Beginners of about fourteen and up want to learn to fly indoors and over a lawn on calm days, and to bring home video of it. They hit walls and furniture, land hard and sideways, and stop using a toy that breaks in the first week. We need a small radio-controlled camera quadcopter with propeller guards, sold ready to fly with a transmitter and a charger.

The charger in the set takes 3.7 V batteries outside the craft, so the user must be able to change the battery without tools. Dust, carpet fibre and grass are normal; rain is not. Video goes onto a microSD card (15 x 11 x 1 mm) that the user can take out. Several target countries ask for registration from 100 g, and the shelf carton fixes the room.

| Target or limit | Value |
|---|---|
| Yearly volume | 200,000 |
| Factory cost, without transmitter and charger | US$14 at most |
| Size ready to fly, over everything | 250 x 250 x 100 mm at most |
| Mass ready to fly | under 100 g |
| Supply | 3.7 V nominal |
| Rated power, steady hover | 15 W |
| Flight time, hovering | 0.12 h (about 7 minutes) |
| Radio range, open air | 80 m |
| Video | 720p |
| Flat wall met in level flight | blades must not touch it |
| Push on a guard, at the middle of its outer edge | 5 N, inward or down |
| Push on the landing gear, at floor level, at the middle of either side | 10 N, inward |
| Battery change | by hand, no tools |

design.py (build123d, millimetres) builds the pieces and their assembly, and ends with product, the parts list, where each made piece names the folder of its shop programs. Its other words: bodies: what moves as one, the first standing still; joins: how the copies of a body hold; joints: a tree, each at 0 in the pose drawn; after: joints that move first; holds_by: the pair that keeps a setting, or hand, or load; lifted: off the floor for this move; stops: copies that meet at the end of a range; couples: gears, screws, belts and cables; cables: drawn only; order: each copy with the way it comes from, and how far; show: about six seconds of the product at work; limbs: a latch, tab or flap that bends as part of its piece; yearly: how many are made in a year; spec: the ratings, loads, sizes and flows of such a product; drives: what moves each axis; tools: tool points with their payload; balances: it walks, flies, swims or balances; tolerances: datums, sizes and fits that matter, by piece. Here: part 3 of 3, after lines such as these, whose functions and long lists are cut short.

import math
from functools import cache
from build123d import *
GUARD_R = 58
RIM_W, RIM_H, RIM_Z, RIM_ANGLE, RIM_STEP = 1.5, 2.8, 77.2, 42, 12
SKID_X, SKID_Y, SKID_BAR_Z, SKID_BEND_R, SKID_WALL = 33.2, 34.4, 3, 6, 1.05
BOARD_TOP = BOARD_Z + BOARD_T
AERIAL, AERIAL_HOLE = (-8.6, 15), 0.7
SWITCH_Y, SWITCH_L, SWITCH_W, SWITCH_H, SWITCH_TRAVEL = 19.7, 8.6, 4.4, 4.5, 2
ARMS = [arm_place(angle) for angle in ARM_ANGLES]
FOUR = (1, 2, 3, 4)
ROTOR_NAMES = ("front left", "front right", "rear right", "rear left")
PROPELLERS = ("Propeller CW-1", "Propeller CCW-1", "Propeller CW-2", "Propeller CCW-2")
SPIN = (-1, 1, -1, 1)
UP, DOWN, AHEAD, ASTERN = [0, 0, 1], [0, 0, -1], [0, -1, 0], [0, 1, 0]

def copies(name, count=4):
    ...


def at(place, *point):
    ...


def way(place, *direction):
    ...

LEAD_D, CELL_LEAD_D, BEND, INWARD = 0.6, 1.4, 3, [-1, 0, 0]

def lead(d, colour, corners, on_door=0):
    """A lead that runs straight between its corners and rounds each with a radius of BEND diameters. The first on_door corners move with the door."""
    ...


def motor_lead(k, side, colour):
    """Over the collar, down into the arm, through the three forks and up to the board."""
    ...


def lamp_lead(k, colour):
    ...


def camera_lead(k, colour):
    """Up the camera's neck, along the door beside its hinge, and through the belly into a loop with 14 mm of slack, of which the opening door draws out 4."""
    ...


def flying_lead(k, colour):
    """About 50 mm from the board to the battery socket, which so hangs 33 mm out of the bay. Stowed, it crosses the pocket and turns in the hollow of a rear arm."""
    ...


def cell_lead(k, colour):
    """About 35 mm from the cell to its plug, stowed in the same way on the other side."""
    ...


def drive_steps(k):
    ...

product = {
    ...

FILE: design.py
    # Rails:  CELL   the cell, 3.7 V, over its 9 A plug and the flying lead to J1; plus goes through the 8 A fuse F1, minus through the 10 milliohm shunt R13
    #         VBAT   CELL behind Q7, 5.9 A at most: motors, lamp and camera.  VSW: CELL behind Q5, for U4. The power switch works both gates, and so cuts everything
    #         +3V0   U4 from VSW, 3.0 V, 40 mA: controller U1, motion sensor U2 and receiver U3, all on the board
    # Motors: front left Q1 and J2, front right Q2 and J3, rear right Q3 and J4, rear left Q4 and J5; from VBAT, two leads through each arm.
    #         A standing motor (0.65 ohm) would draw 5.7 A. The four pulses end in turn, so U1 reads each motor's current as a step on R13: it trims the pulse
    #         to a mean of 1.4 A (plugs 2 A, transistors 5.7 A), and stops all four when one takes that current from under 2 V (pulse width x VBAT) for 0.2 s.
    #         A running motor needs 3.5 V for it, a blocked one 1.1 to 1.7 V, cold or hot; that puts 1 J into the blocked motor
    # Lamp:   VBAT through 68 ohms, switched by Q6, J6, two leads.  Camera: VBAT through the 0.5 A fuse F2, ground and U1's trigger, J7, three leads
    # Aerial: 31 mm of wire on U3's network
    # There are no brakes, encoders or fans.
    "cables": [
        *(motor_lead(k, side, colour) for k in range(4) for side, colour in zip((-1, 1), ("red", "blue") if SPIN[k] < 0 else ("white", "black"))),
        *(lamp_lead(k, colour) for k, colour in enumerate(("red", "black"))),
        *(camera_lead(k, colour) for k, colour in enumerate(("red", "yellow", "black"))),
        *(run(k, colour) for run in (flying_lead, cell_lead) for k, colour in enumerate(("red", "black"))),
        lead(LEAD_D, "white", [(*AERIAL, BOARD_TOP), (*AERIAL, BOARD_TOP + 9), (AERIAL[0] + 1, AERIAL[1] - 23, BOARD_TOP + 9)]),
    ],
    "order": [
        {"put": ["Lower shell-1"]},
        *(step for k in FOUR for step in drive_steps(k)),
        {"put": copies("Motor collar"), "from": UP, "travel": 22},
        {"group": "lamp", "steps": [{"put": ["Lamp holder-1"]}, {"put": ["Nose LED-1"], "from": ASTERN, "travel": 8}]},
        {"put": ["@lamp"], "from": UP, "travel": 16},
        {"put": copies("Sponge washer"), "from": UP, "travel": 10},
        {"group": "board", "steps": [
            {"put": ["Flight board-1"]},
            {"put": ["Power switch-1", "Switch lever-1"], "from": UP, "travel": 8},
            {"put": [*copies("Motor socket"), "Lamp socket-1", "Camera socket-1"], "from": UP, "travel": 8},
            {"put": copies("Sponge washer", 8)[4:], "from": UP, "travel": 8}]},
        {"put": ["@board"], "from": UP, "travel": 20},  # its flying lead drops through the pocket
        {"put": copies("Board screw"), "from": UP, "travel": 15},
        {"put": [*copies("Motor plug"), "Lamp plug-1"], "from": UP, "travel": 10},  # the motors' leads are pressed into their forks
        {"put": ["Cell-1", "Cell protection-1"], "from": DOWN, "travel": 16},
        {"group": "battery plug", "steps": [{"put": ["Cell socket-1"]}, {"put": ["Cell plug-1"], "from": [1, 0, 0], "travel": 8}]},  # joined outside the bay, with the switch off
        {"put": ["@battery plug"], "from": DOWN, "travel": 16},
        {"group": "camera", "steps": [
            {"put": ["Camera back-1"]},
            {"put": ["Camera module-1", "Camera lens-1"], "from": AHEAD, "travel": 10},
            {"put": ["Camera front-1"], "from": AHEAD, "travel": 16},
            {"put": copies("Camera screw", 2), "from": ASTERN, "travel": 14},
            {"put": ["Lens bezel-1"], "from": AHEAD, "travel": 6},
            {"put": ["Memory card-1"], "from": DOWN, "travel": 18},
            {"put": ["Battery door-1"], "from": UP, "travel": 6},
            {"put": copies("Neck screw", 2), "from": UP, "travel": 14},
            {"put": ["Cell pad-1"], "from": UP, "travel": 10}]},
        {"put": ["@camera"], "from": DOWN, "travel": 16},  # its plug goes ahead, up through the hole in the belly
        {"put": ["Hinge pin-1"], "from": [1, 0, 0], "travel": 10},
        {"put": ["Hinge pin-2"], "from": [-1, 0, 0], "travel": 10},
        {"put": ["Camera plug-1"], "from": UP, "travel": 10},
        {"put": ["Upper shell-1"], "from": UP, "travel": 32},
        {"put": copies("Shell screw", 8), "from": DOWN, "travel": 20},
        {"put": copies("Guard"), "from": UP, "travel": 28},
        {"put": copies("Guard screw"), "from": DOWN, "travel": 15},
        {"put": list(PROPELLERS), "from": UP, "travel": 14},
        {"put": copies("Propeller screw"), "from": UP, "travel": 8},
        {"put": copies("Skid", 2), "from": DOWN, "travel": 14},
    ],
    "show": [
        {"move": {"power switch": SWITCH_TRAVEL}, "seconds": 0.3},
        {"move": {"power switch": 0}, "seconds": 0.4},
        {"light": True, "seconds": 0.5},
        {"move": {f"{name} rotor": spin * 360 for name, spin in zip(ROTOR_NAMES, SPIN)}, "seconds": 1.5},
        {"move": {f"{name} rotor": spin * 3240 for name, spin in zip(ROTOR_NAMES, SPIN)}, "seconds": 3.5, "steady": True},
    ],
    "spec": {"grams": 76, "size": [220, 220, 85], "volts": 3.7, "watts": 15, "run_hours": 0.12,
             "loads": [{"on": "Skid-1", "newtons": 10, "way": INWARD, "at": [SKID_X, 0, SKID_BAR_Z]}, {"on": "Guard-1", "newtons": 5, "way": way(ARMS[0], *INWARD), "at": at(ARMS[0], GUARD_R, 0, RIM_Z)},
                       {"on": "Guard-2", "newtons": 5, "way": DOWN, "at": at(ARMS[1], GUARD_R, 0, RIM_Z)}]},
}
